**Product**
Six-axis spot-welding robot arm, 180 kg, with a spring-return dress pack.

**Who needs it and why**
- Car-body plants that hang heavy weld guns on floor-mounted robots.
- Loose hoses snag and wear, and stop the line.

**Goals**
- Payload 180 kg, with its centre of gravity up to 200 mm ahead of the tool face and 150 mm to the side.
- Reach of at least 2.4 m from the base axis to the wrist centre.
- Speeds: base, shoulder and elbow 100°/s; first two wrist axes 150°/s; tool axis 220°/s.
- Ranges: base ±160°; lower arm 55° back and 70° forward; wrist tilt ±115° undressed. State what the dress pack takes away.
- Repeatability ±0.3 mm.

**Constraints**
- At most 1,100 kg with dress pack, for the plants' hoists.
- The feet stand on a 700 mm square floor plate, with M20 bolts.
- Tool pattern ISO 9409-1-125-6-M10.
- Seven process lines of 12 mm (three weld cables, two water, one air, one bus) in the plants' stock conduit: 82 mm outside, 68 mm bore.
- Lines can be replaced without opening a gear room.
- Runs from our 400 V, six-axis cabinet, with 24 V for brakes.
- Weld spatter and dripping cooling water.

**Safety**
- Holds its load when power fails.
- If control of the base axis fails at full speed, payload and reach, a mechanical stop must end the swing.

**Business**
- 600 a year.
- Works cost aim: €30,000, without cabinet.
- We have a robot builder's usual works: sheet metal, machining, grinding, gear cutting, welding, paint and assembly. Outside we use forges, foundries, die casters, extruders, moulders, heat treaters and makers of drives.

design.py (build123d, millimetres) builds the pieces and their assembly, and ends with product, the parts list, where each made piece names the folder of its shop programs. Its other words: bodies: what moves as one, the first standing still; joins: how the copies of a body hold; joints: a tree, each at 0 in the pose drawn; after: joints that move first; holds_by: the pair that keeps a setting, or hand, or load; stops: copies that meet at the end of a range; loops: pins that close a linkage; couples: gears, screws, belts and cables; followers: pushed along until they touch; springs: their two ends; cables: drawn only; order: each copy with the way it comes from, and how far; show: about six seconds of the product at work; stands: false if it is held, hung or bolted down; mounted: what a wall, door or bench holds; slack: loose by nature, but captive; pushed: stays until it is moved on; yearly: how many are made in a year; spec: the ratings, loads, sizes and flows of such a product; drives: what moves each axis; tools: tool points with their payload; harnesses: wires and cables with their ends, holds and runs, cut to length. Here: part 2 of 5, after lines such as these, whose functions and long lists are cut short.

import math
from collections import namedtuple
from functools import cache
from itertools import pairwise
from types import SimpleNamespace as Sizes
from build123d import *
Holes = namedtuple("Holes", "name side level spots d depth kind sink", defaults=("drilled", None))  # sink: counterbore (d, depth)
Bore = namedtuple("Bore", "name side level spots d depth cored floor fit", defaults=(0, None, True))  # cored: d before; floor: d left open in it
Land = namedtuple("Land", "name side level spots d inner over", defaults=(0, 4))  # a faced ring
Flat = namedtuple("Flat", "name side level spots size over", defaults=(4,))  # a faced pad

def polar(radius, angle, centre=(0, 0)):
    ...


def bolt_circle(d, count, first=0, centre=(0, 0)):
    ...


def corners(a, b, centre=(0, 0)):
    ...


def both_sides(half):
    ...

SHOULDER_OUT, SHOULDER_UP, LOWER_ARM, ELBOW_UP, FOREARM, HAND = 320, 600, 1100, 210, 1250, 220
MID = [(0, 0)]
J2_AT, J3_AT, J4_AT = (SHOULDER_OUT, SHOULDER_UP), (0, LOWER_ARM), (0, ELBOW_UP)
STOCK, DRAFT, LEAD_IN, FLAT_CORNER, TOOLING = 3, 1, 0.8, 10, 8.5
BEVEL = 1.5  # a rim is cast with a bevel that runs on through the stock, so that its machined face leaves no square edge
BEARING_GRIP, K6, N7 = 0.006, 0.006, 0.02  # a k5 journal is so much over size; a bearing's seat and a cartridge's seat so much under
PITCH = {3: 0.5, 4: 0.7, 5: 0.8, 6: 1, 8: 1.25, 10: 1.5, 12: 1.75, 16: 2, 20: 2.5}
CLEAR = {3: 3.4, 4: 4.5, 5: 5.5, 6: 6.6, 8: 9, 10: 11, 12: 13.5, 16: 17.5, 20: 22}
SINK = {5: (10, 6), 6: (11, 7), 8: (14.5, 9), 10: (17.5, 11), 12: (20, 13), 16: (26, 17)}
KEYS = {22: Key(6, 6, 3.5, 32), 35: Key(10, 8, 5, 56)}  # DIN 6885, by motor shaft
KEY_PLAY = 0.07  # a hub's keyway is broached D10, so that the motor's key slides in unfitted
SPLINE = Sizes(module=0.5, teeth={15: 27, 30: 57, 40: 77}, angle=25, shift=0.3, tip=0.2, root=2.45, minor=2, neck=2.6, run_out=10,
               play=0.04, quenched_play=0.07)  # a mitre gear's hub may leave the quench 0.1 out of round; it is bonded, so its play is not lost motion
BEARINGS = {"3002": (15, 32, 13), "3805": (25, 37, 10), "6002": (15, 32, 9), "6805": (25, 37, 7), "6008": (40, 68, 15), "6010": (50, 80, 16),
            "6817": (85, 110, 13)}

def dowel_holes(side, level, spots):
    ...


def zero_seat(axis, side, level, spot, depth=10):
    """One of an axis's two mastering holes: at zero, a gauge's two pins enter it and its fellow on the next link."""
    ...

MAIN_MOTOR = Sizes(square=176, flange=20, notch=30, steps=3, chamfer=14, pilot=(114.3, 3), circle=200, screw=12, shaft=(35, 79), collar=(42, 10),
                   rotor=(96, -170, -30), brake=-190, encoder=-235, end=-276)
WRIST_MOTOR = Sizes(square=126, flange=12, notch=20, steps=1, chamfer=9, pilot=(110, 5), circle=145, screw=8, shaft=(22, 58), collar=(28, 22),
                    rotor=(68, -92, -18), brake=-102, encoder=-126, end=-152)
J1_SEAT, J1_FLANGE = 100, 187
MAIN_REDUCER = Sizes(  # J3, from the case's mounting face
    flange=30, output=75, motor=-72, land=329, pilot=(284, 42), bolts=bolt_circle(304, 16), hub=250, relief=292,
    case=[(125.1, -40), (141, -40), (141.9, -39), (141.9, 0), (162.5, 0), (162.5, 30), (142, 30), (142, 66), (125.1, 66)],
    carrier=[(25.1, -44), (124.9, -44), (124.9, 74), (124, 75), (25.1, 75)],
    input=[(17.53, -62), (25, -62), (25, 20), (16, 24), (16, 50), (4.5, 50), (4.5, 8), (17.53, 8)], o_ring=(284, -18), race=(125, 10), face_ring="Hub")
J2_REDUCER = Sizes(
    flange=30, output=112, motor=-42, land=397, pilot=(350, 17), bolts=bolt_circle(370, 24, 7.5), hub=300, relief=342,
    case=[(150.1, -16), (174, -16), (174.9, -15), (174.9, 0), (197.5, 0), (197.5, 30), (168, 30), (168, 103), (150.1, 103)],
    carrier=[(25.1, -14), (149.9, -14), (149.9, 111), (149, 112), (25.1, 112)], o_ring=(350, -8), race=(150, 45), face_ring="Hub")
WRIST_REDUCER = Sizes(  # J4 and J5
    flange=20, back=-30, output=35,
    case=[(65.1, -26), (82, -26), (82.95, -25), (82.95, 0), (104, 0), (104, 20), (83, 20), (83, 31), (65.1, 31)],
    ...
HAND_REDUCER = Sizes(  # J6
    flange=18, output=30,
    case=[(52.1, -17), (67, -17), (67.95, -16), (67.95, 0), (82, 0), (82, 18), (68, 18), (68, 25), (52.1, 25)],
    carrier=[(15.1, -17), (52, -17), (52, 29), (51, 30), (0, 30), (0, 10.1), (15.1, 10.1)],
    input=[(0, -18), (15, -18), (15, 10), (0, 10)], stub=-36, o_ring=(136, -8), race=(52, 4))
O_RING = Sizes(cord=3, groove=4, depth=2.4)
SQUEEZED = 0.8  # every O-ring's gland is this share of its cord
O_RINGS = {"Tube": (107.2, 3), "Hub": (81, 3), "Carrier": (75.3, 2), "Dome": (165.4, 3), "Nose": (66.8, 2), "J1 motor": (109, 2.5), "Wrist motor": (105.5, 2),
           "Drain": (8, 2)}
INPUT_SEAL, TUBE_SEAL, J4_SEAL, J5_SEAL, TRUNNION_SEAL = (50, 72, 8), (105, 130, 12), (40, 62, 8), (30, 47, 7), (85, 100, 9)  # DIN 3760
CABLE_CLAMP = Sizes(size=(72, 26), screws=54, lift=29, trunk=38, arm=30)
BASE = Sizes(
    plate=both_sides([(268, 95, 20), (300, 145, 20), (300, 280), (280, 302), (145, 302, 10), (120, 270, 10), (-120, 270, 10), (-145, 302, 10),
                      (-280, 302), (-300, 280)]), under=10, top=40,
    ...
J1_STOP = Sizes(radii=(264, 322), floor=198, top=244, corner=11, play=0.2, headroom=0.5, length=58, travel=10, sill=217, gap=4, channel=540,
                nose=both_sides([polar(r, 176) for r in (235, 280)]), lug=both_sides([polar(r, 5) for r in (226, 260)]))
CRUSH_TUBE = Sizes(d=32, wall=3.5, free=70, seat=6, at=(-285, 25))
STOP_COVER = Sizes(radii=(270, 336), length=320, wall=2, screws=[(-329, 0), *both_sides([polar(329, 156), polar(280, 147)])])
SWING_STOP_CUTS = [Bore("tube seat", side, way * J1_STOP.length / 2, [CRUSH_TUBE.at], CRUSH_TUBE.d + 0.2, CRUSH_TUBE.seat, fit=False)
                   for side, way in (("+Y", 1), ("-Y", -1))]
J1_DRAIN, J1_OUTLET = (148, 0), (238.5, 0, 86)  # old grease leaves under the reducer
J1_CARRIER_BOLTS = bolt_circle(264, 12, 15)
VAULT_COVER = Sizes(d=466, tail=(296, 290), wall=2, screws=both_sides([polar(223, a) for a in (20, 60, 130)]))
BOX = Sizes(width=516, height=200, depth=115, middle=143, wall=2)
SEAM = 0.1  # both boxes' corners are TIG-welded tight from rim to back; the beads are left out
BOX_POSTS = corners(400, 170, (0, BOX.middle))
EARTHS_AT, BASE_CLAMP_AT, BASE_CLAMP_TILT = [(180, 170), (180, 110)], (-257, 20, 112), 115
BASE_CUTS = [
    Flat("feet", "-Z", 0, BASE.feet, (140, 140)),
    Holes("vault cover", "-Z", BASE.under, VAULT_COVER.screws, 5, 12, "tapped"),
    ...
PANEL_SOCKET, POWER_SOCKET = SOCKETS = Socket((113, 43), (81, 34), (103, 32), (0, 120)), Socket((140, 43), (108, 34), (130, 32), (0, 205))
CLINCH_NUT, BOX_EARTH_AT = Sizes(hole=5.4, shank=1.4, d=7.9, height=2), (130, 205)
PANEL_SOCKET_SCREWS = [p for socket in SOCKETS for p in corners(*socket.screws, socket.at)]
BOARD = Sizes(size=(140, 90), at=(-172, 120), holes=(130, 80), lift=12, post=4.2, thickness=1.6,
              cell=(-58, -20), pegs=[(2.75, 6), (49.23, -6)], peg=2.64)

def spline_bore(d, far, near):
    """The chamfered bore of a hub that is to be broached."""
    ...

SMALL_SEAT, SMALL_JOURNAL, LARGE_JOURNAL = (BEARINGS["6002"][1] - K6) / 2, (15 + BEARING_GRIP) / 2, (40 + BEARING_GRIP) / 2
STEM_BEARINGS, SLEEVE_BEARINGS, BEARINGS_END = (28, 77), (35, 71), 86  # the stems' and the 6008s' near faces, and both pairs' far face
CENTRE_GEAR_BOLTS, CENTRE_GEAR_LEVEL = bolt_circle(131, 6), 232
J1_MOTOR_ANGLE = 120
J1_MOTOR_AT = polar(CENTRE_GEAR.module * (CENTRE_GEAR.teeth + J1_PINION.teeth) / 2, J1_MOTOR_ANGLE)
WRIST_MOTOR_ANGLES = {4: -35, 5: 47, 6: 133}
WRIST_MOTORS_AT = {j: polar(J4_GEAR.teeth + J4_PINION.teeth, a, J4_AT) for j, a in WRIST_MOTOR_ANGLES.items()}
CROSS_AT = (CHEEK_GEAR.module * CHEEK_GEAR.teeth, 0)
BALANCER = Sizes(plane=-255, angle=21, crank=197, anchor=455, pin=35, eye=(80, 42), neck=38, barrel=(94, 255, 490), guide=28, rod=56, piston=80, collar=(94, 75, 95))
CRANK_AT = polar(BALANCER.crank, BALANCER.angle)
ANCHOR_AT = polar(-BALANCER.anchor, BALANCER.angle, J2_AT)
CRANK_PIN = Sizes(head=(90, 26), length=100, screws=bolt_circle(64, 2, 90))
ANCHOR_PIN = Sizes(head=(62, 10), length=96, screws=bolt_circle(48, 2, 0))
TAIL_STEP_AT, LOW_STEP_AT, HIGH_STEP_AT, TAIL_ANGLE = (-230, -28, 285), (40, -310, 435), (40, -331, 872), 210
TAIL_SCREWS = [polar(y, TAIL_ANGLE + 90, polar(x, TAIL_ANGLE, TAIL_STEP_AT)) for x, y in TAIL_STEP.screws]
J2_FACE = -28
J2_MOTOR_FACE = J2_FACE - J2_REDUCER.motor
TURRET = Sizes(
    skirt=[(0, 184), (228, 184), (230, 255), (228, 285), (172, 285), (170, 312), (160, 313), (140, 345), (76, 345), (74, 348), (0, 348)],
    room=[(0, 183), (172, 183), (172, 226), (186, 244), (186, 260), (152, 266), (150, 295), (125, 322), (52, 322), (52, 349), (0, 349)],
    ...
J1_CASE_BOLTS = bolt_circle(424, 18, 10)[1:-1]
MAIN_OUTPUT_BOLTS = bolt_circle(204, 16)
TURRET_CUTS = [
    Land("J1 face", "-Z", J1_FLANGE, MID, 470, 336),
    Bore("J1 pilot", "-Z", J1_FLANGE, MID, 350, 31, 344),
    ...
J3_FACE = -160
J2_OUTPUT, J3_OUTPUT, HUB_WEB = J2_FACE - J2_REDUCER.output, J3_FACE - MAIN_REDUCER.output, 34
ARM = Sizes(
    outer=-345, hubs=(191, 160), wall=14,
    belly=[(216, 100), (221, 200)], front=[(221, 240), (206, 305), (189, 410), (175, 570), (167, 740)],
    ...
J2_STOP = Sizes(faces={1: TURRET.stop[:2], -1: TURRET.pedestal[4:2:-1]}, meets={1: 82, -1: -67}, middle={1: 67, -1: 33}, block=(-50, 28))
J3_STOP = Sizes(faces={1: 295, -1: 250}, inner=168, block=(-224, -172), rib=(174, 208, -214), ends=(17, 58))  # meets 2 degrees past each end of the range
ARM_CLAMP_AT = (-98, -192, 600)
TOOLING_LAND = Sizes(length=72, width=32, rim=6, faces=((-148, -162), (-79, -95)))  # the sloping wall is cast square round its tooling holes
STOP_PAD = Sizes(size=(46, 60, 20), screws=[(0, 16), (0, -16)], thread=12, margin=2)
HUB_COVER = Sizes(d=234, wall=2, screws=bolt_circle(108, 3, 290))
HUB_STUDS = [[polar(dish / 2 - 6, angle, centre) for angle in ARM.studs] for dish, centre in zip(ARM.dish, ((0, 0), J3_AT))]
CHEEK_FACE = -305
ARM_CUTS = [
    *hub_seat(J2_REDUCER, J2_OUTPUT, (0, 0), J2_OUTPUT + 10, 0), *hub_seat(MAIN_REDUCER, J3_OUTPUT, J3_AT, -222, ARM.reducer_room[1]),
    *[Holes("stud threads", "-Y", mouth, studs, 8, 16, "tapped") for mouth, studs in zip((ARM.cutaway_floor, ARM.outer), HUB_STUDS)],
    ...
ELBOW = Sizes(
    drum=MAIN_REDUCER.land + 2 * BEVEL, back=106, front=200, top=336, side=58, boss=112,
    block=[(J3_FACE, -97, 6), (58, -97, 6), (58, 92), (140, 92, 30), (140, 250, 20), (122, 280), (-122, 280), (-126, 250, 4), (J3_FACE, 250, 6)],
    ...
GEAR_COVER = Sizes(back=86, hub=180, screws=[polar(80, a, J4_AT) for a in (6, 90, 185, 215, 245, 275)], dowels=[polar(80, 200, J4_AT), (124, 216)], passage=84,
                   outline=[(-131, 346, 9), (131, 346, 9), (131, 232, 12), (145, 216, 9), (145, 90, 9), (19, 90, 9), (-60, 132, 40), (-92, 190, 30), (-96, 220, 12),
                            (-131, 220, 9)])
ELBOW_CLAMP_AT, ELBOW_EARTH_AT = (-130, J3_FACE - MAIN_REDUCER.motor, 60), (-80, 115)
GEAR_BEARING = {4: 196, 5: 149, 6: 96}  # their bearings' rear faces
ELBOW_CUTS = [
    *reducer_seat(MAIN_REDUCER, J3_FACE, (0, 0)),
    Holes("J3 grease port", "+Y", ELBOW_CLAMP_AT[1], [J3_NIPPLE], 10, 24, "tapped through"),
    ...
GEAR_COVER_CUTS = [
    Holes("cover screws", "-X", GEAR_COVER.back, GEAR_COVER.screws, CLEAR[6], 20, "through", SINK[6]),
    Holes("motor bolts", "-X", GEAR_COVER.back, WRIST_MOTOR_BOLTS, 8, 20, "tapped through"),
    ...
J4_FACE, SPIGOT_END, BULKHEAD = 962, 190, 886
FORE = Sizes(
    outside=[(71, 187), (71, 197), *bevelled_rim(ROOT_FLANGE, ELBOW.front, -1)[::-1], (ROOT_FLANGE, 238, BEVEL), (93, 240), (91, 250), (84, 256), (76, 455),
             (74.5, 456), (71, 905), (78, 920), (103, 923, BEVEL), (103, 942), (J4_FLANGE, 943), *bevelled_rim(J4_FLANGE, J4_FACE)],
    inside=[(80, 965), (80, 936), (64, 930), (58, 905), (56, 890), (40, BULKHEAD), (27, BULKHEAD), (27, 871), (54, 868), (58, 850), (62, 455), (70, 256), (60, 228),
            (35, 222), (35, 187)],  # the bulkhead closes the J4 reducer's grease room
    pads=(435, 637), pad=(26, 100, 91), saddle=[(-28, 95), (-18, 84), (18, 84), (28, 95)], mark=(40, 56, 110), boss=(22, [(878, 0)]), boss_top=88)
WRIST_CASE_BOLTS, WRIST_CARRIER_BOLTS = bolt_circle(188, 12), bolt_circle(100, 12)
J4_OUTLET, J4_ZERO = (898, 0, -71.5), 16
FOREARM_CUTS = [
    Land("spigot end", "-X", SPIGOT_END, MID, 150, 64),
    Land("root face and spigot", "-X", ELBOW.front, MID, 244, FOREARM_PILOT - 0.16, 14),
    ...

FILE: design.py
# Three nested tubes with splined ends. Each slides in one of its hubs: the aluminium forearm grows 0.4 more when warm, and the wrist comes off.
LONG_SHAFTS = {4: Sizes(d=40, bore=33, start=177, end=994, splines=(40, 30)),
               5: Sizes(d=30, bore=23, start=130, end=1118, splines=(30, 28)),
               6: Sizes(d=20, bore=16, start=179, end=1122)}  # whirls at 2900 rpm, and runs at 2164
COUPLING = 40  # length of the splined sleeve that is butt-welded to each end of the J6 tube
COUPLING_SECTION = [(9, 0), (10, 1), (10, COUPLING - 1), (9, COUPLING), *spline_bore(15, COUPLING, 0)]
Circlip = namedtuple("Circlip", "groove width thickness rim")
CIRCLIPS = {14: Circlip(13.4, 1.1, 1, 18), 40: Circlip(37.5, 1.85, 1.75, 46), 50: Circlip(47, 2.15, 2, 57), 80: Circlip(83.5, 2.65, 2.5, 71)}
J4_CLIPS = {80: GEAR_BEARING[4] - CIRCLIPS[80].width, 50: GEAR_BEARING[4] + BEARINGS["6010"][2]}  # the 6010 locates the J4 shaft both ways

# ---------------------------------------------------------------- wrist, from its centre
WRIST_BACK = J4_FACE + WRIST_REDUCER.output - FOREARM
J5_FACE, J6_FACE = -92, 160
WRIST = Sizes(
    neck=[(0, -259), (86, -259), (86, -226), (81, -223), (81, -207), (62, -203), (62, -166), (52, -150), (40, -30), (0, -30)],
    blend=12,  # of neck and barrel
    barrel=128, right=J5_FACE - WRIST_REDUCER.back, left=58, front=42, mark=(20, 32, 86), mark_at=(-217, 0),
    passage=[(0, -260), (32, -260), (32, -150), (28, -100), (28, -83), (31, -83), (31, 50), (0, 50)], gear_room=72, gear_mouth=(64, -56), cross_room=54)
NOSE_SCREWS = [polar(41, a) for a in (35, 145, 215, 325)]
J5_CARRIER_BOLTS, J5_SHORT_BOLTS = WRIST_CARRIER_BOLTS[2:-1], WRIST_CARRIER_BOLTS[-1:] + WRIST_CARRIER_BOLTS[:2]  # the flange is thin beside the nose
J5_DOWEL = polar(56, 105)
CARTRIDGE_D, TRUNNION_SCREWS = 60, bolt_circle(71, 6, 30)
# The sealed 6008s part two grease rooms: J4's, from the neck to the forearm, and J5's, from the dome to the barrel
WRIST_PORTS = [Holes("J4 grease inlet", "+Y", 62, [(-185, 0)], 10, 32, "tapped through"), Holes("J5 grease outlet", "-Z", -64, MID, 10, 35, "tapped through")]
WRIST_CUTS = [
    Land("J4 rim", "-X", WRIST_BACK - 3, MID, 180, 60),
    Bore("J4 carrier seat", "-X", WRIST_BACK - 3, MID, 130, 3, 60),
    Holes("J4 carrier bolts", "-X", WRIST_BACK, WRIST_CARRIER_BOLTS, 10, 18, "tapped"),
    Bore("nose face", "+X", WRIST.front + STOCK, MID, 96, STOCK, 62, fit=False),
    Bore("nose bore", "+X", WRIST.front, MID, 70, 77, 62),
    Bore("J5 pinion bearings", "+X", -SLEEVE_BEARINGS[0], MID, 68 - K6, BEARINGS_END - SLEEVE_BEARINGS[0], 62, 54),
    Holes("nose screws", "+X", WRIST.front, NOSE_SCREWS, 5, 10, "tapped"),
    Land("J5 carrier face", "-Y", WRIST.right, MID, 136, 60),
    Bore("J5 carrier pilot", "-Y", WRIST.right, MID, 70, WRIST.gear_mouth[1] - WRIST.right + 1, WRIST.gear_mouth[0]),
    dowel_holes("-Y", WRIST.right, [J5_DOWEL]),
    Holes("J5 short bolts", "-Y", WRIST.right, J5_SHORT_BOLTS[::2], 10, 13, "tapped"),
    Holes("J5 front bolt", "-Y", WRIST.right, J5_SHORT_BOLTS[1:2], 10, 13, "tapped through"),
    zero_seat(4, "-Y", -WRIST.neck[1][0], (-240, -J4_ZERO), 12), zero_seat(5, "+Z", WRIST.barrel / 2, (0, 44)),
    Holes("J5 carrier bolts", "-Y", WRIST.right, J5_CARRIER_BOLTS, 10, 18, "tapped"),
    Land("trunnion face", "+Y", WRIST.left, MID, 136, 46),
    Bore("trunnion seat", "+Y", WRIST.left, MID, CARTRIDGE_D - N7, 22, WRIST.cross_room),
    Holes("trunnion screws", "+Y", WRIST.left, TRUNNION_SCREWS, 5, 11, "tapped")]
NOSE_CAP = [(34.95, 35), (34.95, 42), (46.5, 42), (46.5, 46), (45.5, 47), (0, 47)]
# The cap's yoke passes between the cross gears and keeps both driving pinions from sliding into mesh. Its horns span the 6008's abutment
# diameter and are faced to suit that outer ring at assembly; its button stands before the J6 pinion.
NOSE_YOKE = Sizes(width=24, d=69, bore=63.4, stem=(-4, 34), stem_d=22, floor=-12, button=10, ring_play=0.05, pinion_play=0.15)
NOSE_GLAND = Sizes(d=66.8, level=39.2, width=2.7)
NOSE_CAP_CUTS = [Holes("screws", "+Z", 47, NOSE_SCREWS, CLEAR[5], 5, "through")]
CARTRIDGE_RADIUS, TRUNNION_RADIUS = ((d + BEARING_GRIP) / 2 for d in (CARTRIDGE_D, BEARINGS["6817"][0]))
CARTRIDGE_NOSE = [(16.5, 28), (20, 28), (21, 29)]
CARTRIDGE_BORE = [(16.5, 86), (SMALL_SEAT, 85.5), (SMALL_SEAT, 77), (13.5, 77), (13.5, 41), (SMALL_SEAT, 41), (SMALL_SEAT, 28.5)]
CARTRIDGE = [*CARTRIDGE_NOSE, (21, 36), (29, 36), (CARTRIDGE_RADIUS, 38), (CARTRIDGE_RADIUS, 85), (29, 86), *CARTRIDGE_BORE]
# The rear cross shaft's cartridge is J5's trunnion too, and carries the hand's side moment: its pilot centres it, and screws draw its shoulder down
TRUNNION = [*CARTRIDGE_NOSE, (21, 37), (29, 37), (CARTRIDGE_RADIUS, 39), (CARTRIDGE_RADIUS, WRIST.left), (42, WRIST.left), (TRUNNION_RADIUS, WRIST.left + 0.5),
            (TRUNNION_RADIUS, 84.5), (41.7, BEARINGS_END), *CARTRIDGE_BORE]
TRUNNION_CUTS = [Holes("screws", "+Z", BEARINGS_END, TRUNNION_SCREWS, CLEAR[5], BEARINGS_END - WRIST.left, "through", SINK[5])]
SPACERS = {15: (15.2, 20, STEM_BEARINGS[0] + BEARINGS["3002"][2], STEM_BEARINGS[1]),  # between the inner rings of a pair
           40: (40.2, 48, SLEEVE_BEARINGS[0] + BEARINGS["6008"][2], SLEEVE_BEARINGS[1])}
CHEEK_GEAR_LEVEL, TRUNNION_BEARING, TRUNNION_SEAL_LEVEL = 89, 73, 63.5
TILT = Sizes(
    right=(J5_FACE - STOCK, -66), ring=208, strap=both_sides([(40, 88), (100, 62, 40), (140, 70), (163, 70)]), strap_face=-88,
    bell=[(0, 100), (32, 100), (36, 108), (84, 140), (84, 163), (0, 163)], left=(61, 108), cheek=140, mark=(34, 44, 6),
    bridge=[(0, -66), (37, -66), (37, -42), (35, -34), (35, 24), (37, 32), (37, 61), (0, 61)],  # waisted where it passes the wrist's nose and neck
    plate=((172, 160), 44, (147, 159)), trunnion_room=92, boss=(20, [(102, -20)], 41),
    pads=[((108, 20), (45, 96), 74), ((30, 14), (124, -77), 75), ((30, 16), (-48, -80), 103)],  # on cheek, strap and ring: size, place, top
    gear_room=116, gear_floor=86, mitre_room=55, reducer_room=[(0, 106), (26, 106), (28, 118), (28, 138.5), (65, 139.5), (65, 164), (0, 164)])
CHEEK_SCREWS = [polar(64, a) for a in (90, 150, 210, 270)] + [polar(64, a, CROSS_AT) for a in (270, 310, 50, 90)]
CHEEK_DOWELS = both_sides([(CROSS_AT[0] / 2, 56)])
DOME_SCREWS = [polar(94, a) for a in (75, 135, 225, 285)]
HAND_CASE_BOLTS, FLANGE_BOLTS, FLANGE_DOWEL = bolt_circle(150, 12, 15), bolt_circle(60, 10), polar(43, 18)
FLANGE_SINK = (17, SINK[10][1])  # narrow, for the ten screws whose grip carries J6's torque
TILT_CUTS = [
    Land("J5 face", "-Y", J5_FACE, MID, 216, 154),
    Bore("J5 reducer seat", "-Y", J5_FACE, MID, 166, 28, 160, 130),
    Holes("J5 reducer bolts", "-Y", J5_FACE, WRIST_CASE_BOLTS, 8, 17, "tapped"),
    Holes("dome screws", "-Y", J5_FACE, DOME_SCREWS, CLEAR[5], 26, "through"),
    Flat("cover face", "+Y", TILT.left[1], [(CROSS_AT[0] / 2, 0)], (256, 150)),
    Bore("gear room", "+Y", TILT.left[1], [(0, 0), CROSS_AT], TILT.gear_room, TILT.left[1] - TILT.gear_floor, TILT.gear_room - 2 * STOCK, 48, False),
    Bore("trunnion bearing", "+Y", TILT.gear_floor, MID, BEARINGS["6817"][1] - K6, TILT.gear_floor - TRUNNION_BEARING, TILT.trunnion_room),
    Bore("trunnion seal", "+Y", TRUNNION_BEARING, MID, TRUNNION_SEAL[1], TRUNNION_BEARING - TRUNNION_SEAL_LEVEL, TILT.trunnion_room),
    Bore("cartridge seat", "+Y", TILT.gear_floor, [CROSS_AT], CARTRIDGE_D - N7, 50, TILT.mitre_room),
    Holes("cover screws", "+Y", TILT.left[1], CHEEK_SCREWS, 5, 11, "tapped"),
    dowel_holes("+Y", TILT.left[1], CHEEK_DOWELS),
    zero_seat(5, "+Z", TILT.cheek / 2, (0, 73)), zero_seat(6, "-Y", TILT.strap_face - TILT.mark[2], (138, 0)),
    Bore("J6 face", "+X", J6_FACE + 18, MID, 170, 18, 112, fit=False),
    Bore("J6 reducer seat", "+X", J6_FACE, MID, 136, 18, 130),
    Holes("J6 reducer bolts", "+X", J6_FACE, HAND_CASE_BOLTS, 6, 16, "tapped")]
HAND_PORTS = [Holes("J6 grease inlet", "-Z", -TILT.boss[2], TILT.boss[1], 10, 15, "tapped through"),
              Holes("J6 grease outlet", "-Y", TILT.strap_face, [(139, 32)], 10, 14, "tapped")]
HAND_GREASE_WAY = [HAND_PORTS[1]._replace(name="J6 grease way", d=8, depth=42, kind="blind")]
CHEEK_COVER = Sizes(thickness=14, nipple=(CROSS_AT[0] / 2, -12), outlet=(-42, 0))
CHEEK_COVER_CUTS = [
    Bore("bearing seats", "-Y", TILT.left[1], [(0, 0), CROSS_AT], 37 - K6, 7),
    Bore("shaft end reliefs", "-Y", TILT.left[1] + 7, [(0, 0), CROSS_AT], 32, 3.5, fit=False),
    dowel_holes("-Y", TILT.left[1], CHEEK_DOWELS),
    Holes("screws", "+Y", TILT.left[1] + CHEEK_COVER.thickness, CHEEK_SCREWS, CLEAR[5], CHEEK_COVER.thickness, "through", SINK[5]),
    Holes("grease ports", "+Y", TILT.left[1] + CHEEK_COVER.thickness, [CHEEK_COVER.nipple, CHEEK_COVER.outlet],
          10, CHEEK_COVER.thickness, "tapped through")]
DOME = Sizes(radius=106, rim=20, height=44, button=(42, 2), inner=80, wall=6)
DOME_INLET = Holes("J5 grease inlet", "-X", -DOME.radius, [(0, 13)], 10, 27, "tapped through")
DOME_CUTS = [DOME_INLET, Land("rim", "-Z", 0, MID, 220, 152), Bore("pilot", "-Z", 0, MID, 166.2, 12, 160, fit=False),
             Bore("O-ring gland", "-Z", 0, MID, 166 + 2 * O_RING.depth, O_RING.groove, 166.2), Holes("screws", "-Z", 0, DOME_SCREWS, 5, 12, "tapped")]
TOOL_FLANGE = [(0, 190), (52.02, 190), (52.02, 187.6), (52.6, 187), (71, 187), (72, 188), (72, 219), (71, HAND), (40.8, HAND), (40, 219.2), (40, 212), (0, 212)]
TOOL_FLANGE_CUTS = [  # the holes and the pilot of ISO 9409-1-125-6-M10, on a face of 144
    Holes("tool bolts", "+Z", HAND, bolt_circle(125, 6), 10, 16, "tapped"),
    Holes("tool dowel", "+Z", HAND, [polar(62.5, 90)], 10, 12, "reamed"),
    Holes("carrier bolts", "+Z", 212, FLANGE_BOLTS, CLEAR[10], 22, "through", FLANGE_SINK),
    dowel_holes("-Z", 190, [FLANGE_DOWEL]), zero_seat(6, "-X", -72, (0, 194))]

# ---------------------------------------------------------------- holes of the bought reducers
J1_CASE_HOLES = [Holes("turret", "+Z", J1_FLANGE, J1_CASE_BOLTS, 12, 17, "tapped through")]
J1_CARRIER_HOLES = [Holes("base", "+Z", 222, J1_CARRIER_BOLTS, CLEAR[16], 122, "through", SINK[16]),
                    Holes("drain", "-Z", J1_SEAT, [J1_DRAIN], 6, 122, "through", (12.6, SQUEEZED * O_RINGS["Drain"][1]))]
J1_INPUT_HOLES = [Holes("centre gear", "+Z", 235, CENTRE_GEAR_BOLTS, 8, 18)]
J2_CASE_HOLES = [Holes("housing", "+Z", J2_REDUCER.flange, J2_REDUCER.bolts, CLEAR[12], J2_REDUCER.flange, "through", SINK[12])]
MAIN_CASE_HOLES = [Holes("housing", "+Z", MAIN_REDUCER.flange, MAIN_REDUCER.bolts, CLEAR[12], MAIN_REDUCER.flange)]
J2_CARRIER_HOLES, MAIN_CARRIER_HOLES = ([Holes("arm", "+Z", unit.output, MAIN_OUTPUT_BOLTS, 16, 28)] for unit in (J2_REDUCER, MAIN_REDUCER))
WRIST_CASE_HOLES = [Holes("housing", "+Z", WRIST_REDUCER.flange, WRIST_CASE_BOLTS, CLEAR[8], WRIST_REDUCER.flange, "through", SINK[8]),
                    Holes("cover", "+Z", WRIST_REDUCER.flange, DOME_SCREWS, CLEAR[5], WRIST_REDUCER.flange)]
WRIST_CARRIER_HOLES = [Holes("body", side, level, WRIST_CARRIER_BOLTS, CLEAR[10], 33, "through", SINK[10])
                       for side, level in (("+Z", WRIST_REDUCER.output), ("-Z", WRIST_REDUCER.back))] + [dowel_holes("-Z", WRIST_REDUCER.back, [J5_DOWEL])]
HAND_STUB_END = [Holes("gear", "-Z", HAND_REDUCER.stub, MID, 5, 12)]
HAND_CASE_HOLES = [Holes("housing", "+Z", HAND_REDUCER.flange, HAND_CASE_BOLTS, CLEAR[6], HAND_REDUCER.flange, "through", SINK[6])]
HAND_CARRIER_HOLES = [Holes("tool flange", "+Z", HAND_REDUCER.output, FLANGE_BOLTS, 10, 18)]
HAND_CARRIER_DOWELS = [dowel_holes("+Z", HAND_REDUCER.output, [FLANGE_DOWEL])]
MAIN_SHAFT_END, WRIST_SHAFT_END = ([Holes("pinion", "+Z", motor.shaft[1], MID, 8, 20)] for motor in (MAIN_MOTOR, WRIST_MOTOR))


# ================================================================ sketches and features
CUT, KEEP = Mode.SUBTRACT, Mode.INTERSECT
WAYS = {"+X": (1, 0, 0), "-X": (-1, 0, 0), "+Y": (0, 1, 0), "-Y": (0, -1, 0), "+Z": (0, 0, 1), "-Z": (0, 0, -1)}


def point(axis, level, spot=(0, 0)):
    a, b = spot
    return Vector({"X": (level, a, b), "Y": (a, level, b), "Z": (a, b, level)}[axis[-1]])


def facing(side, level, spot=(0, 0), spin=0):
    """A place on a face: its z points out of that side, its x lies at the angle spin."""
    return Plane(point(side, level, spot), point(side, 0, polar(1, spin)), WAYS[side]).location


def across(axis, level):
    return Plane(facing({"X": "+X", "Y": "-Y", "Z": "+Z"}[axis], level))


def outline(points):
    clockwise = sum(a[0] * b[1] - a[1] * b[0] for a, b in zip(points, points[1:] + points[:1])) < 0
    with BuildSketch() as sketch:
        Polygon(*[p[:2] for p in (points[::-1] if clockwise else points)], align=None)
        for a, b, radius in (p for p in points if len(p) == 3):
            fillet(sketch.vertices().sort_by_distance((a, b, 0))[0], radius)
    return sketch.sketch


def discs(d, spots=MID):
    with BuildSketch() as sketch:
        with Locations(*spots):
            Circle(d / 2)
    return sketch.sketch


def panels(size, spots=MID, radius=0, angle=0):
    with BuildSketch() as sketch:
        with Locations(*spots):
            if radius:
                RectangleRounded(size[0], size[1], radius, rotation=angle)
            else:
                Rectangle(size[0], size[1], rotation=angle)
    return sketch.sketch


def slot(length, width, spot=(0, 0), angle=0):
    with BuildSketch() as sketch:
        with Locations(spot):
            SlotOverall(length, width, rotation=angle)
    return sketch.sketch


def hexagon(flats):
    with BuildSketch() as sketch:
        RegularPolygon(flats / 2, 6, major_radius=False)
    return sketch.sketch


def pad(sketch, axis, start, end, mode=Mode.ADD, draft=0):
    """Extrudes a sketch along an axis, from one level to another."""
    extrude(across(axis, start) * sketch, abs(end - start), dir=point(axis, end - start).normalized(), taper=draft, mode=mode)


def turn(section, axis="Z", spot=(0, 0), mode=Mode.ADD):
    """Revolves a section (points or a sketch) about an axis."""
    along, radial = point(axis, 1), point(axis, 0, (0, -1))
    sketch = outline(section) if isinstance(section, list) else section
    revolve(Plane(point(axis, 0, spot), radial, radial.cross(along)) * sketch, Axis(point(axis, 0, spot), along), mode=mode)


def tube(bore, d, start, end):
    return [(bore / 2, start), (d / 2, start), (d / 2, end), (bore / 2, end)]


def tap_drill(d):
    return round(d - PITCH[d] + 0.01, 1)


def machine(cuts):
    """Faces, bores and drills the piece in hand."""
    for cut in cuts:
        axis, out = cut.side[1], int(cut.side[0] + "1")
        if isinstance(cut, Flat):
            pad(panels(cut.size, cut.spots, FLAT_CORNER), axis, cut.level, cut.level + out * cut.over, CUT)
            continue
        r = cut.d / 2
        if isinstance(cut, Land):
            section = tube(cut.inner, cut.d, 0, cut.over)
        elif isinstance(cut, Bore):
            mouth = [(r + LEAD_IN, 0), (r, -LEAD_IN)] if cut.fit else [(r, 0)]
            section = [(0, 0), *mouth, (r, -cut.depth), (0, -cut.depth)]
        else:
            mouth = [(cut.sink[0] / 2, 0), (cut.sink[0] / 2, -cut.sink[1]), (r, -cut.sink[1])] if cut.sink else [(r, 0)]
            floor = [(0, -cut.depth)]
            if cut.kind == "tapped":
                core, deep = tap_drill(cut.d) / 2, cut.depth + 2 * PITCH[cut.d]
                floor = [(core, -cut.depth), (core, -deep), (0, -deep - core * math.tan(math.radians(20)))]
            if cut.kind == "reamed":
                floor = [(r - 0.1, -cut.depth), (r - 0.1, -cut.depth - 1), (0, -cut.depth - 1)]
            if cut.kind == "blind":
                floor = [(0, -cut.depth - r * math.tan(math.radians(31)))]
            section = [(0, 0), *mouth, (r, -cut.depth), *floor]
        tool = turned(section)
        with Locations(*[facing(cut.side, cut.level, spot) for spot in cut.spots]):
            add(tool, mode=CUT)


def turned(section, cuts=()):
    with BuildPart() as piece:
        turn(section)
        machine(cuts)
    return piece.part


def keyway_reach(d):
    return d / 2 + KEYS[d].height - KEYS[d].seat + 0.3


def keyway(d, start, end):
    pad(panels((keyway_reach(d), KEYS[d].width + KEY_PLAY), [(keyway_reach(d) / 2, 0)]), "Z", start, end, CUT)


def key_seat(d, middle, mode=CUT):
    """A key's seat on the +x side of a shaft, or the key itself."""
    key = KEYS[d]
    pad(slot(key.length, key.width, (0, middle), 90), "X", d / 2 - key.seat, d / 2 - key.seat + key.height, mode)


def spline_outline(d, play=0):
    """The corners of a spline, a tooth on +x; its short flanks are drawn straight. A hub's gaps are wider by the play."""
    s, teeth, angle = SPLINE, SPLINE.teeth[d], math.radians(SPLINE.angle)

    def half_tooth(r):
        at = math.acos(s.module * teeth / 2 * math.cos(angle) / r)
        return math.degrees((math.pi / 2 + 2 * s.shift * math.tan(angle) + play / s.module) / teeth + math.tan(angle) - angle - math.tan(at) + at)

    low, high = (d - s.minor) / 2 + 0.1, (d - s.tip) / 2 - 0.1
    side = [(r, half_tooth(low) + (half_tooth(high) - half_tooth(low)) * (r - low) / (high - low)) for r in ((d - s.root) / 2, d / 2)]
    return [polar(r, 360 * k / teeth + way * a) for k in range(teeth) for way in (-1, 1) for r, a in side[::-way]]


def inner_spline(d, start, end, play=SPLINE.play):
    pad(outline(spline_outline(d, play)), "Z", start, end, CUT)

def outer_spline(d, shoulder, end):
    """Splines a shaft's end, with a round-cornered neck at the shoulder for the hob to run out in."""
    start, neck = shoulder + math.copysign(SPLINE.run_out, end - shoulder), (d - SPLINE.neck) / 2
    turn([(neck, shoulder, 1), (d / 2 + 0.5, shoulder), (d / 2 + 0.5, start), (neck, start, 1)], mode=CUT)
    pad(Face(Wire.make_circle(d / 2 + 0.5), [outline(spline_outline(d)).wire()]), "Z", (shoulder + start) / 2, end, CUT)


def circlip_groove(d, level, axis="Z"):
    clip = CIRCLIPS[d]
    turn(tube(*sorted((clip.groove, clip.rim)), level, level + clip.width), axis, mode=CUT)


def bent(path, wall, radius):
    """The section of a bent sheet whose middle follows a path of right angles."""
    left, right = [], []
    for k, p in enumerate(path):
        before = (Vector(p) - Vector(path[k - 1])).normalized() if k else Vector()
        after = (Vector(path[k + 1]) - Vector(p)).normalized() if k < len(path) - 1 else Vector()
        side, bend = Vector(0, 0, 1).cross(before + after) * wall / 2, before.cross(after).Z
        for edge, sign in ((left, 1), (right, -1)):
            corner = Vector(p) + side * sign
            edge.append((corner.X, corner.Y, radius + wall * (bend * sign < 0)) if bend else (corner.X, corner.Y))
    return outline(left + right[::-1])


# ================================================================ castings
def rear_arc(radii, length, swing=0):
    """A piece of a ring behind J1. Its ends are parallel, or swung apart by an angle each way."""
    with BuildSketch() as sketch:
        Circle(radii[1])
        Circle(radii[0], mode=CUT)
        add(outline(both_sides([polar(r, 180 - swing, polar(length / 2, 90 - swing)) for r in (0, 2 * radii[1])])), mode=KEEP)
    return sketch.sketch


def trough_outline(inset=0):
    s = J1_STOP
    with BuildSketch() as sketch:
        add(rear_arc((s.radii[0] + inset, s.radii[1] - inset), s.length + 2 * (CRUSH_TUBE.free - inset), s.travel))
        fillet(sketch.vertices(), max(s.corner - inset, 1))
    return sketch.sketch


def swing_stop_outline(nosed=True):
    """The J1 stop from above: the slider, and over the trough's sill its nose."""
    s = J1_STOP
    with BuildSketch() as sketch:
        add(rear_arc((s.radii[0] + s.play / 2, s.radii[1] - s.play / 2), s.length))
        fillet(sketch.vertices(), 2)
        if nosed:
            add(outline(s.nose))
            fillet(sketch.vertices().sort_by_distance((-s.radii[0], 0, 0))[:2], 6.5)
    return sketch.sketch


@cache
def base_casting():
    b, stop = BASE, J1_STOP
    with BuildPart() as room:  # behind the reducer's well, for the harness
        pad(panels(b.room, [(0, b.room[2])], 16), "X", b.rear, -140)
        turn(b.room_wall, mode=CUT)
    with BuildPart() as casting:
        pad(outline(b.plate), "Z", b.under, b.top, draft=DRAFT)
        pad(panels((b.foot, b.foot), b.feet, 20), "Z", b.under, -STOCK, draft=3 * DRAFT)
        chamfer(casting.edges().group_by(Axis.Z)[0], STOCK + BEVEL)
        chamfer(casting.edges().group_by(Axis.Z)[-1], BEVEL)
        pad(panels(b.side_block, radius=6), "Z", b.under, b.side_block[2], draft=DRAFT)
        pad(outline(b.haunch), "Y", -b.haunch_side, b.haunch_side)
        pad(outline(b.neck), "Z", b.top, b.neck_top, draft=DRAFT)
        pad(panels((600, 600)), "X", b.rear, b.rear - 20, CUT)
        pad(discs(2 * b.swing), "Z", b.neck_top, b.rim + STOCK, CUT, DRAFT)  # the turret's skirt swings here
        pad(discs(stop.channel), "Z", stop.sill, b.neck_top, CUT, -DRAFT)  # and its stop lug here
        pad(trough_outline(STOCK), "Z", b.neck_top, stop.floor + STOCK, CUT, DRAFT)
        turn(b.drum)
        turn(b.well, mode=CUT)
        turn(b.vault, mode=CUT)
        add(room.part, mode=CUT)
        pad(panels(b.tunnel, [(b.tunnel[2], 0)], 16), "Z", b.under, b.room_wall[0][1], CUT, DRAFT)  # cable way under the reducer
        pad(panels(b.side_pocket, both_sides([(0, b.side_pocket[2])]), 12), "Z", b.under, b.side_pocket[3], CUT, 2 * DRAFT)
        pad(panels(CABLE_CLAMP.size, [BASE_CLAMP_AT[1:]], 4, BASE_CLAMP_TILT), "X", -199, BASE_CLAMP_AT[0])
    return casting.part


def make_base():
    with BuildPart() as base:
        add(base_casting())
        pad(trough_outline(), "Z", J1_STOP.floor, BASE.neck_top, CUT)
        machine(BASE_CUTS)
    return base.part


def make_swing_stop():
    s = J1_STOP
    with BuildPart() as stop:
        pad(swing_stop_outline(nosed=False), "Z", 0, s.sill + s.gap - s.floor)
        pad(swing_stop_outline(), "Z", s.sill + s.gap - s.floor, s.top - s.floor - s.headroom)
        machine(SWING_STOP_CUTS)
    return stop.part


def make_crush_tube():
    t = CRUSH_TUBE
    return turned(tube(t.d - 2 * t.wall, t.d, -t.seat, t.free))


def make_stop_cover():
    c = STOP_COVER
    with BuildPart() as cover:
        pad(rear_arc(c.radii, c.length), "Z", 0, c.wall)
        fillet(cover.edges().filter_by(Axis.Z), 3)
        pad(discs(CLEAR[5], c.screws), "Z", 0, c.wall, CUT)
    return cover.part


def bevelled_drum(d, start, end, centre):
    r = d / 2
    turn([(0, start), (r - BEVEL, start), (r, start + BEVEL), (r, end - BEVEL), (r - BEVEL, end), (0, end)], "Y", centre)


def reducer_housing(unit, face, centre):
    """Cores a drum for J2's or J3's reducer, and raises its seats."""
    motor = face - unit.motor
    pad(discs(unit.land, [centre]), "Y", face + 1, face - STOCK)
    pad(panels((MAIN_MOTOR.square, MAIN_MOTOR.square), [centre], 14), "Y", motor - 1, motor + STOCK)
    pad(discs(unit.pilot[0] - 2 * STOCK, [centre]), "Y", face - STOCK, motor - 24, CUT)
    pad(discs(INPUT_SEAL[0] + 6, [centre]), "Y", face, motor + STOCK, CUT)


@cache
def turret_casting():
    t = TURRET
    with BuildPart() as web:  # flares back from the shoulder drum
        pad(outline(t.web), "Z", t.deck, SHOULDER_UP + 10, draft=DRAFT)
        pad(outline(t.web_side), "Y", -150, 0, KEEP)
    with BuildPart() as haunch:  # blends the pedestal into the deck
        pad(outline(t.haunch), "X", 100, 300)
        pad(discs(t.lip[0] - 4, [t.lip[1]]), "Z", t.parting, t.top, KEEP)
    with BuildPart() as casting:
        turn(t.skirt)
        pad(discs(t.niche[0], bolt_circle(t.niche[1], 18, 10)[1:-1]), "Z", t.screw_seat + STOCK, t.niche[2], CUT)
        pad(outline(t.platform), "Z", t.parting, t.deck, draft=DRAFT)
        pad(outline(t.dog), "Z", t.parting, t.dog_top, draft=DRAFT)
        pad(discs(t.lip[0], [t.lip[1]]), "Z", t.parting, t.deck, draft=2 * DRAFT)
        pad(panels((178, 178), [J1_MOTOR_AT], 24, J1_MOTOR_ANGLE), "Z", t.parting, t.top + STOCK, draft=DRAFT)
        pad(discs(*t.ribs), "Z", t.deck, t.rib_top, draft=2 * DRAFT)
        pad(outline(J1_STOP.lug), "Z", t.parting, J1_STOP.sill + J1_STOP.gap)
        pad(discs(26, TAIL_SCREWS), "Z", t.deck - 5, t.deck + STOCK)
        # clevis of the gas spring
        pad(outline(t.clevis), "Y", *t.clevis_sides)
        pad(panels((400, t.clevis_gap[0]), [(-100, BALANCER.plane)]), "Z", t.clevis_gap[1], SHOULDER_UP, CUT)
        pad(discs(ANCHOR_PIN.head[0] + 4, [ANCHOR_AT]), "Y", t.clevis_sides[0], t.clevis_sides[0] - STOCK)
        pad(panels(t.clevis_pocket, [t.clevis_pocket[2]], 10), "Y", t.clevis_sides[1], t.clevis_sides[0] + t.clevis_pocket[3], CUT, 2 * DRAFT)
        # shoulder
        add([web.part, haunch.part])
        pad(outline(t.pedestal), "Y", t.pedestal_side, t.drum[1])
        bevelled_drum(t.drum[0], J2_FACE, t.drum[1], J2_AT)
        pad(outline(t.stop), "Y", *t.stop_sides)
        pad(outline(t.beak), "Y", t.beak_side, t.drum[1])
        pad(discs(t.motor_recess, [J2_AT]), "Y", t.drum[1], J2_MOTOR_FACE, CUT, 5 * DRAFT)
        pad(discs(t.flange_room, [J2_AT]), "Y", J2_FACE, J2_OUTPUT, CUT)
        near, far = t.pedestal_side + t.pedestal_wall, t.drum[1] - t.pedestal_wall
        pad(outline(t.pedestal_room), "Y", near, far, CUT)  # a closed box, against the twist of the gas spring and of J1
        pad(discs(*t.core_windows), "Y", far, t.drum[1], CUT)
        pad(outline(t.spine_pocket), "Y", t.spine_floor, t.drum[1], CUT)
        reducer_housing(J2_REDUCER, J2_FACE, J2_AT)
        # gear room of J1
        turn(t.room, mode=CUT)
        turn(t.pinion_room, "Z", J1_MOTOR_AT, CUT)
    return casting.part


def make_turret():
    with BuildPart() as turret:
        add(turret_casting())
        machine(TURRET_CUTS)
    return turret.part


def arm_side(inset):
    """The lower arm from the side: two hubs and the flowing edges between them."""
    low, high = (r - inset for r in ARM.hubs)
    with BuildSketch() as sketch:
        with BuildLine():
            belly = Spline(polar(low, -15), *[(x - inset, z) for x, z in ARM.belly])
            front = Spline(*[(x - inset, z) for x, z in ARM.front], polar(high, 0, J3_AT))
            Line(belly @ 1, front @ 0)
            ThreePointArc(*[polar(high, a, J3_AT) for a in (0, 100, 205)])
            Spline(polar(high, 205, J3_AT), *[(x + inset, z) for x, z in ARM.rear], polar(low, 168))
            ThreePointArc(*[polar(low, a) for a in (168, 260, -15)])
        make_face()
    return sketch.sketch


def arm_front():
    """The lower arm from the front: it leans out and thins toward the elbow."""
    with BuildSketch() as sketch:
        with BuildLine():
            Polyline(ARM.inner[-1], (ARM.inner[-1][0], ARM.across[0][1]), *ARM.across)
            Spline(*ARM.inner)
        make_face()
        fillet(sketch.vertices().sort_by_distance((*ARM.across[-2], 0))[0], ARM.ledge_root)
    return sketch.sketch


def stop_face(lead):
    """The middle of the stop block's forward (1) or backward (-1) face: the turret's face, turned back with the arm."""
    s = J2_STOP
    inner, outer = (point("Y", s.block[1] - STOP_PAD.size[1] / 2 - 2, p[:2]) - point("Y", 0, J2_AT) for p in s.faces[lead])
    outward = (outer - inner).normalized()
    normal = Vector(0, lead, 0).cross(outward)
    return Rot(0, -s.meets[lead], 0) * Plane(inner + outward * s.middle[lead] - normal * STOP_PAD.size[2], outward, normal).location


def stop_block():
    ends = [(stop_face(lead) * Pos(lead * side * (STOP_PAD.size[0] / 2 + 2), 0)).position for lead in (1, -1) for side in (-1, 1)]
    return outline([(p.X, p.Z, 2) for p in ends])


def elbow_stop_face(lead):
    """The same for J3's block; its pads' faces lie on rays from that axis."""
    s, angle = J3_STOP, J3_STOP.faces[lead]
    middle, normal = polar(s.inner + STOP_PAD.size[1] / 2, angle, J3_AT), point("Y", 0, polar(lead, angle + 90))
    return Plane(point("Y", s.block[1] - 2 - STOP_PAD.size[0] / 2, middle) - normal * STOP_PAD.size[2], WAYS["+Y"], normal).location


STOP_FACES = [face(lead) for face in (stop_face, elbow_stop_face) for lead in (1, -1)]


def elbow_stop_block():
    s = J3_STOP
    (a, b), (c, d) = ([polar(-lead * STOP_PAD.size[2], angle + 90, polar(r, angle, J3_AT)) for r in (s.inner, s.inner + 82)] for lead, angle in s.faces.items())
    return outline([a, b, d, c, polar(s.inner + 2, sum(s.faces.values()) / 2, J3_AT)])


@cache
def arm_hollow():
    with BuildPart() as hollow:
        pad(outline(ARM.core_side), "Y", ARM.outer, 0)
        pad(outline(ARM.core_across), "X", -250, 250, KEEP)
        pad(outline(ARM.core_notch), "Y", ARM.outer, ARM.cutaway_floor + ARM.wall, CUT)
        for centre, dish, room in zip(((0, 0), J3_AT), ARM.dish, ARM.reducer_room):
            pad(discs(max(dish, room) + 2 * ARM.wall, [centre]), "Y", ARM.outer, 0, CUT)
        pad(discs(44, [(168, 136)]), "Y", -214, -90)  # reaches down behind the crank
        for spot, width, length in ARM.windows:
            pad(slot(length, width, spot, 90) if length > width else discs(width, [spot]), "Y", -260, ARM.outer)
    return hollow.part


@cache
def arm_casting():
    a, land = ARM, TOOLING_LAND
    with BuildPart() as pocket:  # its floor follows the outer face
        pad(outline(a.pocket), "Y", a.outer, -250)
        pad(outline([(y + a.pocket_depth, z) for y, z in a.across[:5]] + [(0, 0)]), "X", -250, 250, CUT)
    with BuildPart() as cutaway:  # the gas spring swings here
        pad(outline(a.cutaway), "Y", a.outer, a.cutaway_floor)
        roof = cutaway.faces().sort_by(Axis.Z)[-1]
        section = outline([(a.outer, 0), (a.cutaway_floor, 0, a.cove), (a.cutaway_floor, -600), (a.outer, -600)])
        extrude(Plane(roof.center().project_to_plane(Plane.XZ), WAYS["+Y"], Vector(WAYS["+Y"]).cross(roof.normal_at())) * section, 500, both=True, mode=KEEP)
        pad(discs(a.boss, [CRANK_AT]), "Y", a.outer, a.cutaway_floor, CUT)
    with BuildPart() as casting:
        loft([across("Y", a.outer) * arm_side(0), across("Y", 0) * arm_side(-a.outer * math.tan(math.radians(DRAFT)))], ruled=True)
        pad(arm_front(), "X", -250, 250, KEEP)
        pad(discs(2 * a.swing + 2), "Y", 0, a.hub_inner, CUT, DRAFT)
        pad(panels((500, 300), [(0, -54)]), "Y", 0, a.hub_inner, CUT, DRAFT)
        add(pocket.part, mode=CUT)
        add(cutaway.part, mode=CUT)
        pad(discs(a.boss, [CRANK_AT]), "Y", CHEEK_FACE, a.cutaway_floor)
        pad(discs(CRANK_PIN.head[0], [CRANK_AT]), "Y", CHEEK_FACE, CHEEK_FACE - STOCK)
        pad(outline(a.slot), "Y", BALANCER.plane - a.slot_width / 2, BALANCER.plane + a.slot_width / 2, CUT)
        pad(discs(BALANCER.eye[0] + 8, [CRANK_AT]), "Y", BALANCER.plane - a.slot_width / 2, BALANCER.plane + a.slot_width / 2, CUT)
        pad(discs(BALANCER.pin - 2 * STOCK, [CRANK_AT]), "Y", CHEEK_FACE - STOCK, a.crank_core, CUT)
        add(arm_hollow(), mode=CUT)
        # dished hubs
        for centre, face, mouth, dish, room, studs in zip(((0, 0), J3_AT), (J2_OUTPUT, J3_OUTPUT), (a.cutaway_floor, a.outer), a.dish, a.reducer_room, HUB_STUDS):
            with BuildSketch(mode=Mode.PRIVATE) as recess:
                add(discs(dish, [centre]))
                add(discs(a.stud, studs), mode=CUT)
                add(discs(a.boss, [CRANK_AT]), mode=CUT)
            pad(recess.sketch, "Y", mouth, face - HUB_WEB - STOCK, CUT)
            pad(discs(room, [centre]), "Y", face + 6 + STOCK, 0, CUT)
        # pads
        pad(panels((106, 44), [(40, 468)], 8), "Y", LOW_STEP_AT[1], LOW_STEP_AT[1] + 12)
        pad(panels((106, 36), [(40, 846)], 8), "Y", HIGH_STEP_AT[1], HIGH_STEP_AT[1] + 8)
        pad(panels(CABLE_CLAMP.size, [ARM_CLAMP_AT[1:]], 4), "X", ARM_CLAMP_AT[0], ARM_CLAMP_AT[0] + 24)
        pad(panels(a.mark[1::-1], [(-247, LOWER_ARM - 12)], 4), "X", a.hubs[1] - 10, a.hubs[1] + a.mark[2])
        pad(panels(a.crown, [a.crown_at], 6), "Z", LOWER_ARM + a.hubs[1] - 11, LOWER_ARM + a.hubs[1] + a.crown[2])
        for (spot, _, _), (outer, inner) in zip(a.windows[1:], land.faces):
            pad(slot(land.length + 2 * land.rim, land.width + 2 * land.rim, spot), "Y", inner, outer, draft=2 * DRAFT)
            for face, way in ((outer, 1), (inner, -1)):
                pad(slot(land.length, land.width, spot), "Y", face + way * a.wall, face, CUT, 2 * DRAFT)
        *seat, height = (size + 2 * STOP_PAD.margin for size in STOP_PAD.size)
        for lead in J3_STOP.faces:  # the ledge is recessed round J3's pads
            extrude(elbow_stop_face(lead) * panels(seat), height, mode=CUT)
        pad(stop_block(), "Y", *J2_STOP.block)
        pad(elbow_stop_block(), "Y", *J3_STOP.block)
    return casting.part


def make_lower_arm():
    deep = STOP_PAD.thread
    screw_hole = turned([(0, 0), (3, 0), (3, -deep), (2.5, -deep), (2.5, -deep - 2), (0, -deep - 3.5)])  # M6
    with BuildPart() as arm:
        add(arm_casting())
        machine(ARM_CUTS)
        with Locations(*[face * Pos(*spot) for face in STOP_FACES for spot in STOP_PAD.screws]):
            add(screw_hole, mode=CUT)
    return arm.part


def elbow_blend():
    """Rounds the corner in which the J3 drum's rim and face meet the block."""
    e, face, foot = ELBOW, J3_FACE - MAIN_REDUCER.motor, ELBOW.block[0][1]
    with BuildSketch() as side:
        add([discs(e.drum), outline([(e.back, foot), (e.front, foot), (e.front, e.top), (e.back, e.top)])])
        fillet(side.vertices().sort_by_distance((e.back, e.drum / 2, 0))[0], e.blend)
    with BuildPart() as blend:
        pad(outline([(0, J3_FACE), (e.back - 2 * e.blend, face), (e.back, face, e.blend), (e.back, 0), (e.back + e.blend, J3_FACE)]), "Z", foot, e.drum / 2)
        pad(side.sketch, "Y", J3_FACE, 0, KEEP)
    return blend.part


@cache
def elbow_casting():
    e, motors = ELBOW, list(WRIST_MOTORS_AT.values())
    with BuildPart() as rib:  # its ends meet J3's stop pads
        turn(tube(2 * J3_STOP.rib[0], 2 * J3_STOP.rib[1], J3_STOP.rib[2], J3_FACE), "Y")
        pad(outline(MID + [polar(300, angle) for angle in J3_STOP.ends]), "Y", J3_STOP.rib[2], J3_FACE, KEEP)
    with BuildSketch() as rooms:
        add([Pos(*J4_AT) * Rot(0, 0, WRIST_MOTOR_ANGLES[4]) * discs(e.gear_room), discs(e.pinion_room, motors)])
        fillet(rooms.vertices().sort_by_distance((*J4_AT, 0))[:2 * len(motors)], e.ridge)
    with BuildPart() as casting:
        bevelled_drum(e.drum, J3_FACE, J3_FACE - MAIN_REDUCER.motor, (0, 0))
        pad(outline(e.block), "X", e.back, e.front)
        pad(discs(e.boss, motors), "X", e.back - STOCK, e.front)
        pad(discs(GEAR_COVER.hub, [J4_AT]), "X", e.back - STOCK, e.back)
        pad(panels((100, 100), [(0, e.top + STOCK - 50)], 6), "X", e.back, e.front)
        pad(discs(232, [J4_AT]), "X", e.front - 40, e.front + STOCK)
        pad(outline(e.gusset), "Y", J3_FACE, J3_FACE + e.gusset_wall)
        add([rib.part, elbow_blend()])
        reducer_housing(MAIN_REDUCER, J3_FACE, (0, 0))
        pad(panels(CABLE_CLAMP.size, [ELBOW_CLAMP_AT[::2]], 4), "Y", ELBOW_CLAMP_AT[1] - 23, ELBOW_CLAMP_AT[1] + STOCK)
        # rooms of the wrist's first gear stage
        pad(rooms.sketch, "X", e.back - STOCK, e.floor, CUT)
        pad(discs(e.pinion_room, motors), "X", e.back - STOCK, e.floor + 5, CUT)
        pad(discs(e.pinion_room, [WRIST_MOTORS_AT[4]]), "X", e.floor, e.deep_floor, CUT)
        turn([(0, e.floor), (29, e.floor), (29, 170), (65, 170), (65, e.front + STOCK), (0, e.front + STOCK)], "X", J4_AT, CUT)
        pad(discs(*e.wells), "X", e.back, e.well_floor, CUT)
        turn(e.corner_well, "Z", e.corner_well_at, CUT)
        pad(panels(e.plug_room, [e.plug_room[2]], 14), "X", e.front, e.plug_floor, CUT, 2 * DRAFT)
        pad(panels((80, e.plug_room[1]), [(-102, e.plug_room[2][1])], 14), "X", e.front, e.drum / 2 + 4, CUT, 2 * DRAFT)
    return casting.part


def make_elbow_housing():
    with BuildPart() as housing:
        add(elbow_casting())
        machine(ELBOW_CUTS)
    return housing.part


@cache
def forearm_casting():
    with BuildPart() as casting:
        pad(panels(FORE.pad, [(x, 0) for x in FORE.pads], 6), "Z", 40, FORE.pad[2] + STOCK, draft=DRAFT)
        chamfer(casting.edges().group_by(Axis.Z)[-1], STOCK + BEVEL)
        turn([(0, FORE.outside[0][1]), *FORE.outside, (0, FORE.outside[-1][1])], "X")
        pad(outline(FORE.saddle), "X", FORE.pads[0] - FORE.pad[0], FORE.pads[1] + FORE.pad[0], CUT)
        pad(panels(FORE.mark, [(J4_FACE - 19, 0)], 4), "Y", -95, -FORE.mark[2])  # zero mark
        pad(discs(*FORE.boss), "Z", 60, FORE.boss_top, draft=3 * DRAFT)
        turn([(0, FORE.inside[0][1]), *FORE.inside, (0, FORE.inside[-1][1])], "X", mode=CUT)
    return casting.part


def make_forearm():
    with BuildPart() as forearm:
        add(forearm_casting())
        machine(FOREARM_CUTS)
        circlip_groove(80, J4_CLIPS[80], "X")
    return forearm.part


@cache
def wrist_casting():
    w = WRIST
    with BuildPart() as casting:
        turn(w.neck, "X")
        pad(panels(w.mark, [w.mark_at], 4), "Y", -70, -w.mark[2], draft=2 * DRAFT)  # zero mark
        pad(discs(w.barrel), "Y", w.right - STOCK, w.left + STOCK)
        fillet(casting.edges(Select.NEW), w.blend)
        pad(panels((98, w.barrel)), "X", w.front + STOCK, w.barrel, CUT)
        turn(w.passage, "X", mode=CUT)
        pad(discs(w.gear_mouth[0]), "Y", w.right - STOCK, w.gear_mouth[1], CUT)
        pad(discs(w.gear_room), "Y", w.gear_mouth[1], -12, CUT)
        pad(discs(w.cross_room), "Y", 0, w.left + STOCK, CUT)
    return casting.part


def make_wrist_body():
    with BuildPart() as body:
        add(wrist_casting())
        machine(WRIST_CUTS + WRIST_PORTS)
    return body.part


def cheek_outline():
    return slot(CROSS_AT[0] + TILT.cheek, TILT.cheek, (CROSS_AT[0] / 2, 0))


@cache
def tilt_casting():
    t = TILT
    with BuildPart() as casting:
        pad(discs(t.ring), "Y", *t.right)
        pad(outline(t.strap), "Y", t.strap_face, t.right[1])
        pad(panels(t.mark, [(138, -8)], 3), "Y", t.strap_face, t.strap_face - t.mark[2])  # zero mark
        turn(t.bridge, "Y", CROSS_AT)
        turn(t.bell, "X")
        pad(panels(t.plate[0], radius=t.plate[1]), "X", *t.plate[2])
        pad(cheek_outline(), "Y", t.left[0], t.left[1] + STOCK)
        pad(discs(*t.boss[:2]), "Z", -30, -t.boss[2], draft=3 * DRAFT)
        for size, at, top in t.pads:
            pad(panels(size, [at], 4), "Z", 55, top, draft=DRAFT)
        pad(discs(160), "Y", t.right[0], t.right[1] + 6, CUT)
        pad(discs(t.gear_room - 2 * STOCK, [(0, 0), CROSS_AT]), "Y", t.gear_floor + STOCK, t.left[1] + STOCK, CUT)
        pad(discs(t.trunnion_room), "Y", *t.left, CUT)
        pad(discs(t.mitre_room, [CROSS_AT]), "Y", -28, t.left[1], CUT)
        turn(t.reducer_room, "X", mode=CUT)
    return casting.part


def make_tilt_housing():
    with BuildPart() as housing:
        add(tilt_casting())
        machine(TILT_CUTS + HAND_PORTS + HAND_GREASE_WAY)
    return housing.part


def dome_section(radius, rim, height):
    with BuildSketch() as sketch:
        with BuildLine():
            Polyline((0, height), (0, -STOCK), (radius, -STOCK), (radius - 0.5, rim))
            TangentArc((0, height), (radius - 0.5, rim), tangent=(1, 0))
        make_face()
    return sketch.sketch


@cache
def dome_casting():
    with BuildPart() as casting:
        turn(dome_section(DOME.radius, DOME.rim, DOME.height))
        pad(discs(DOME.button[0]), "Z", DOME.height - 3, DOME.height + DOME.button[1], draft=5 * DRAFT)
        turn(dome_section(DOME.inner, DOME.rim + 1, DOME.height - DOME.wall), mode=CUT)
    return casting.part


def make_wrist_dome():
    with BuildPart() as dome:
        add(dome_casting())
        machine(DOME_CUTS)
    return dome.part


# ================================================================ covers and boxes
def make_gear_cover():
    with BuildPart() as cover:
        pad(outline(GEAR_COVER.outline), "X", GEAR_COVER.back, ELBOW.back)
        machine(GEAR_COVER_CUTS)
    return cover.part


def make_cheek_cover():
    with BuildPart() as cover:
        pad(cheek_outline(), "Y", TILT.left[1], TILT.left[1] + CHEEK_COVER.thickness)
        machine(CHEEK_COVER_CUTS)
    return cover.part


def make_hub_cover():
    with BuildPart() as cover:
        pad(discs(HUB_COVER.d), "Z", 0, HUB_COVER.wall)
        pad(discs(CLEAR[10], MID + HUB_COVER.screws), "Z", 0, HUB_COVER.wall, CUT)
    return cover.part


def make_vault_cover():
    c = VAULT_COVER
    with BuildPart() as cover:
        pad(discs(c.d), "Z", 0, c.wall)
        pad(panels(c.tail, [(-c.tail[0] / 2, 0)], 8), "Z", 0, c.wall)
        pad(discs(CLEAR[5], c.screws), "Z", 0, c.wall, CUT)
    return cover.part


def folded_tray(box):
    """A sheet tray: its back on z = 0, four sides folded up to meet at the corners."""
    t = box.wall
    for axis, span, length in (("Y", box.width, box.height), ("X", box.height, box.width)):
        side = (span - t) / 2
        pad(bent([(-side, box.depth), (-side, t / 2), (side, t / 2), (side, box.depth)], t, t), axis, 2 * t - length / 2, length / 2 - 2 * t)
        pad(panels((t, box.depth - 2 * t), [(k * side, box.depth / 2 + t) for k in (1, -1)]), axis, t + SEAM - length / 2, length / 2 - t - SEAM)


def connector_box_openings():
    """What is cut in the box's back, about its middle."""
    with BuildSketch() as sketch:
        with Locations((0, -BOX.middle)):
            add(discs(CLEAR[6], BOX_POSTS))
            for socket in SOCKETS:
                add(panels([size + 1 for size in socket.body], [socket.at], 2))
            add(discs(CLINCH_NUT.hole, PANEL_SOCKET_SCREWS + [BOX_EARTH_AT]))
            add(discs(BOARD.post, corners(*BOARD.holes, BOARD.at)))
    return sketch.sketch
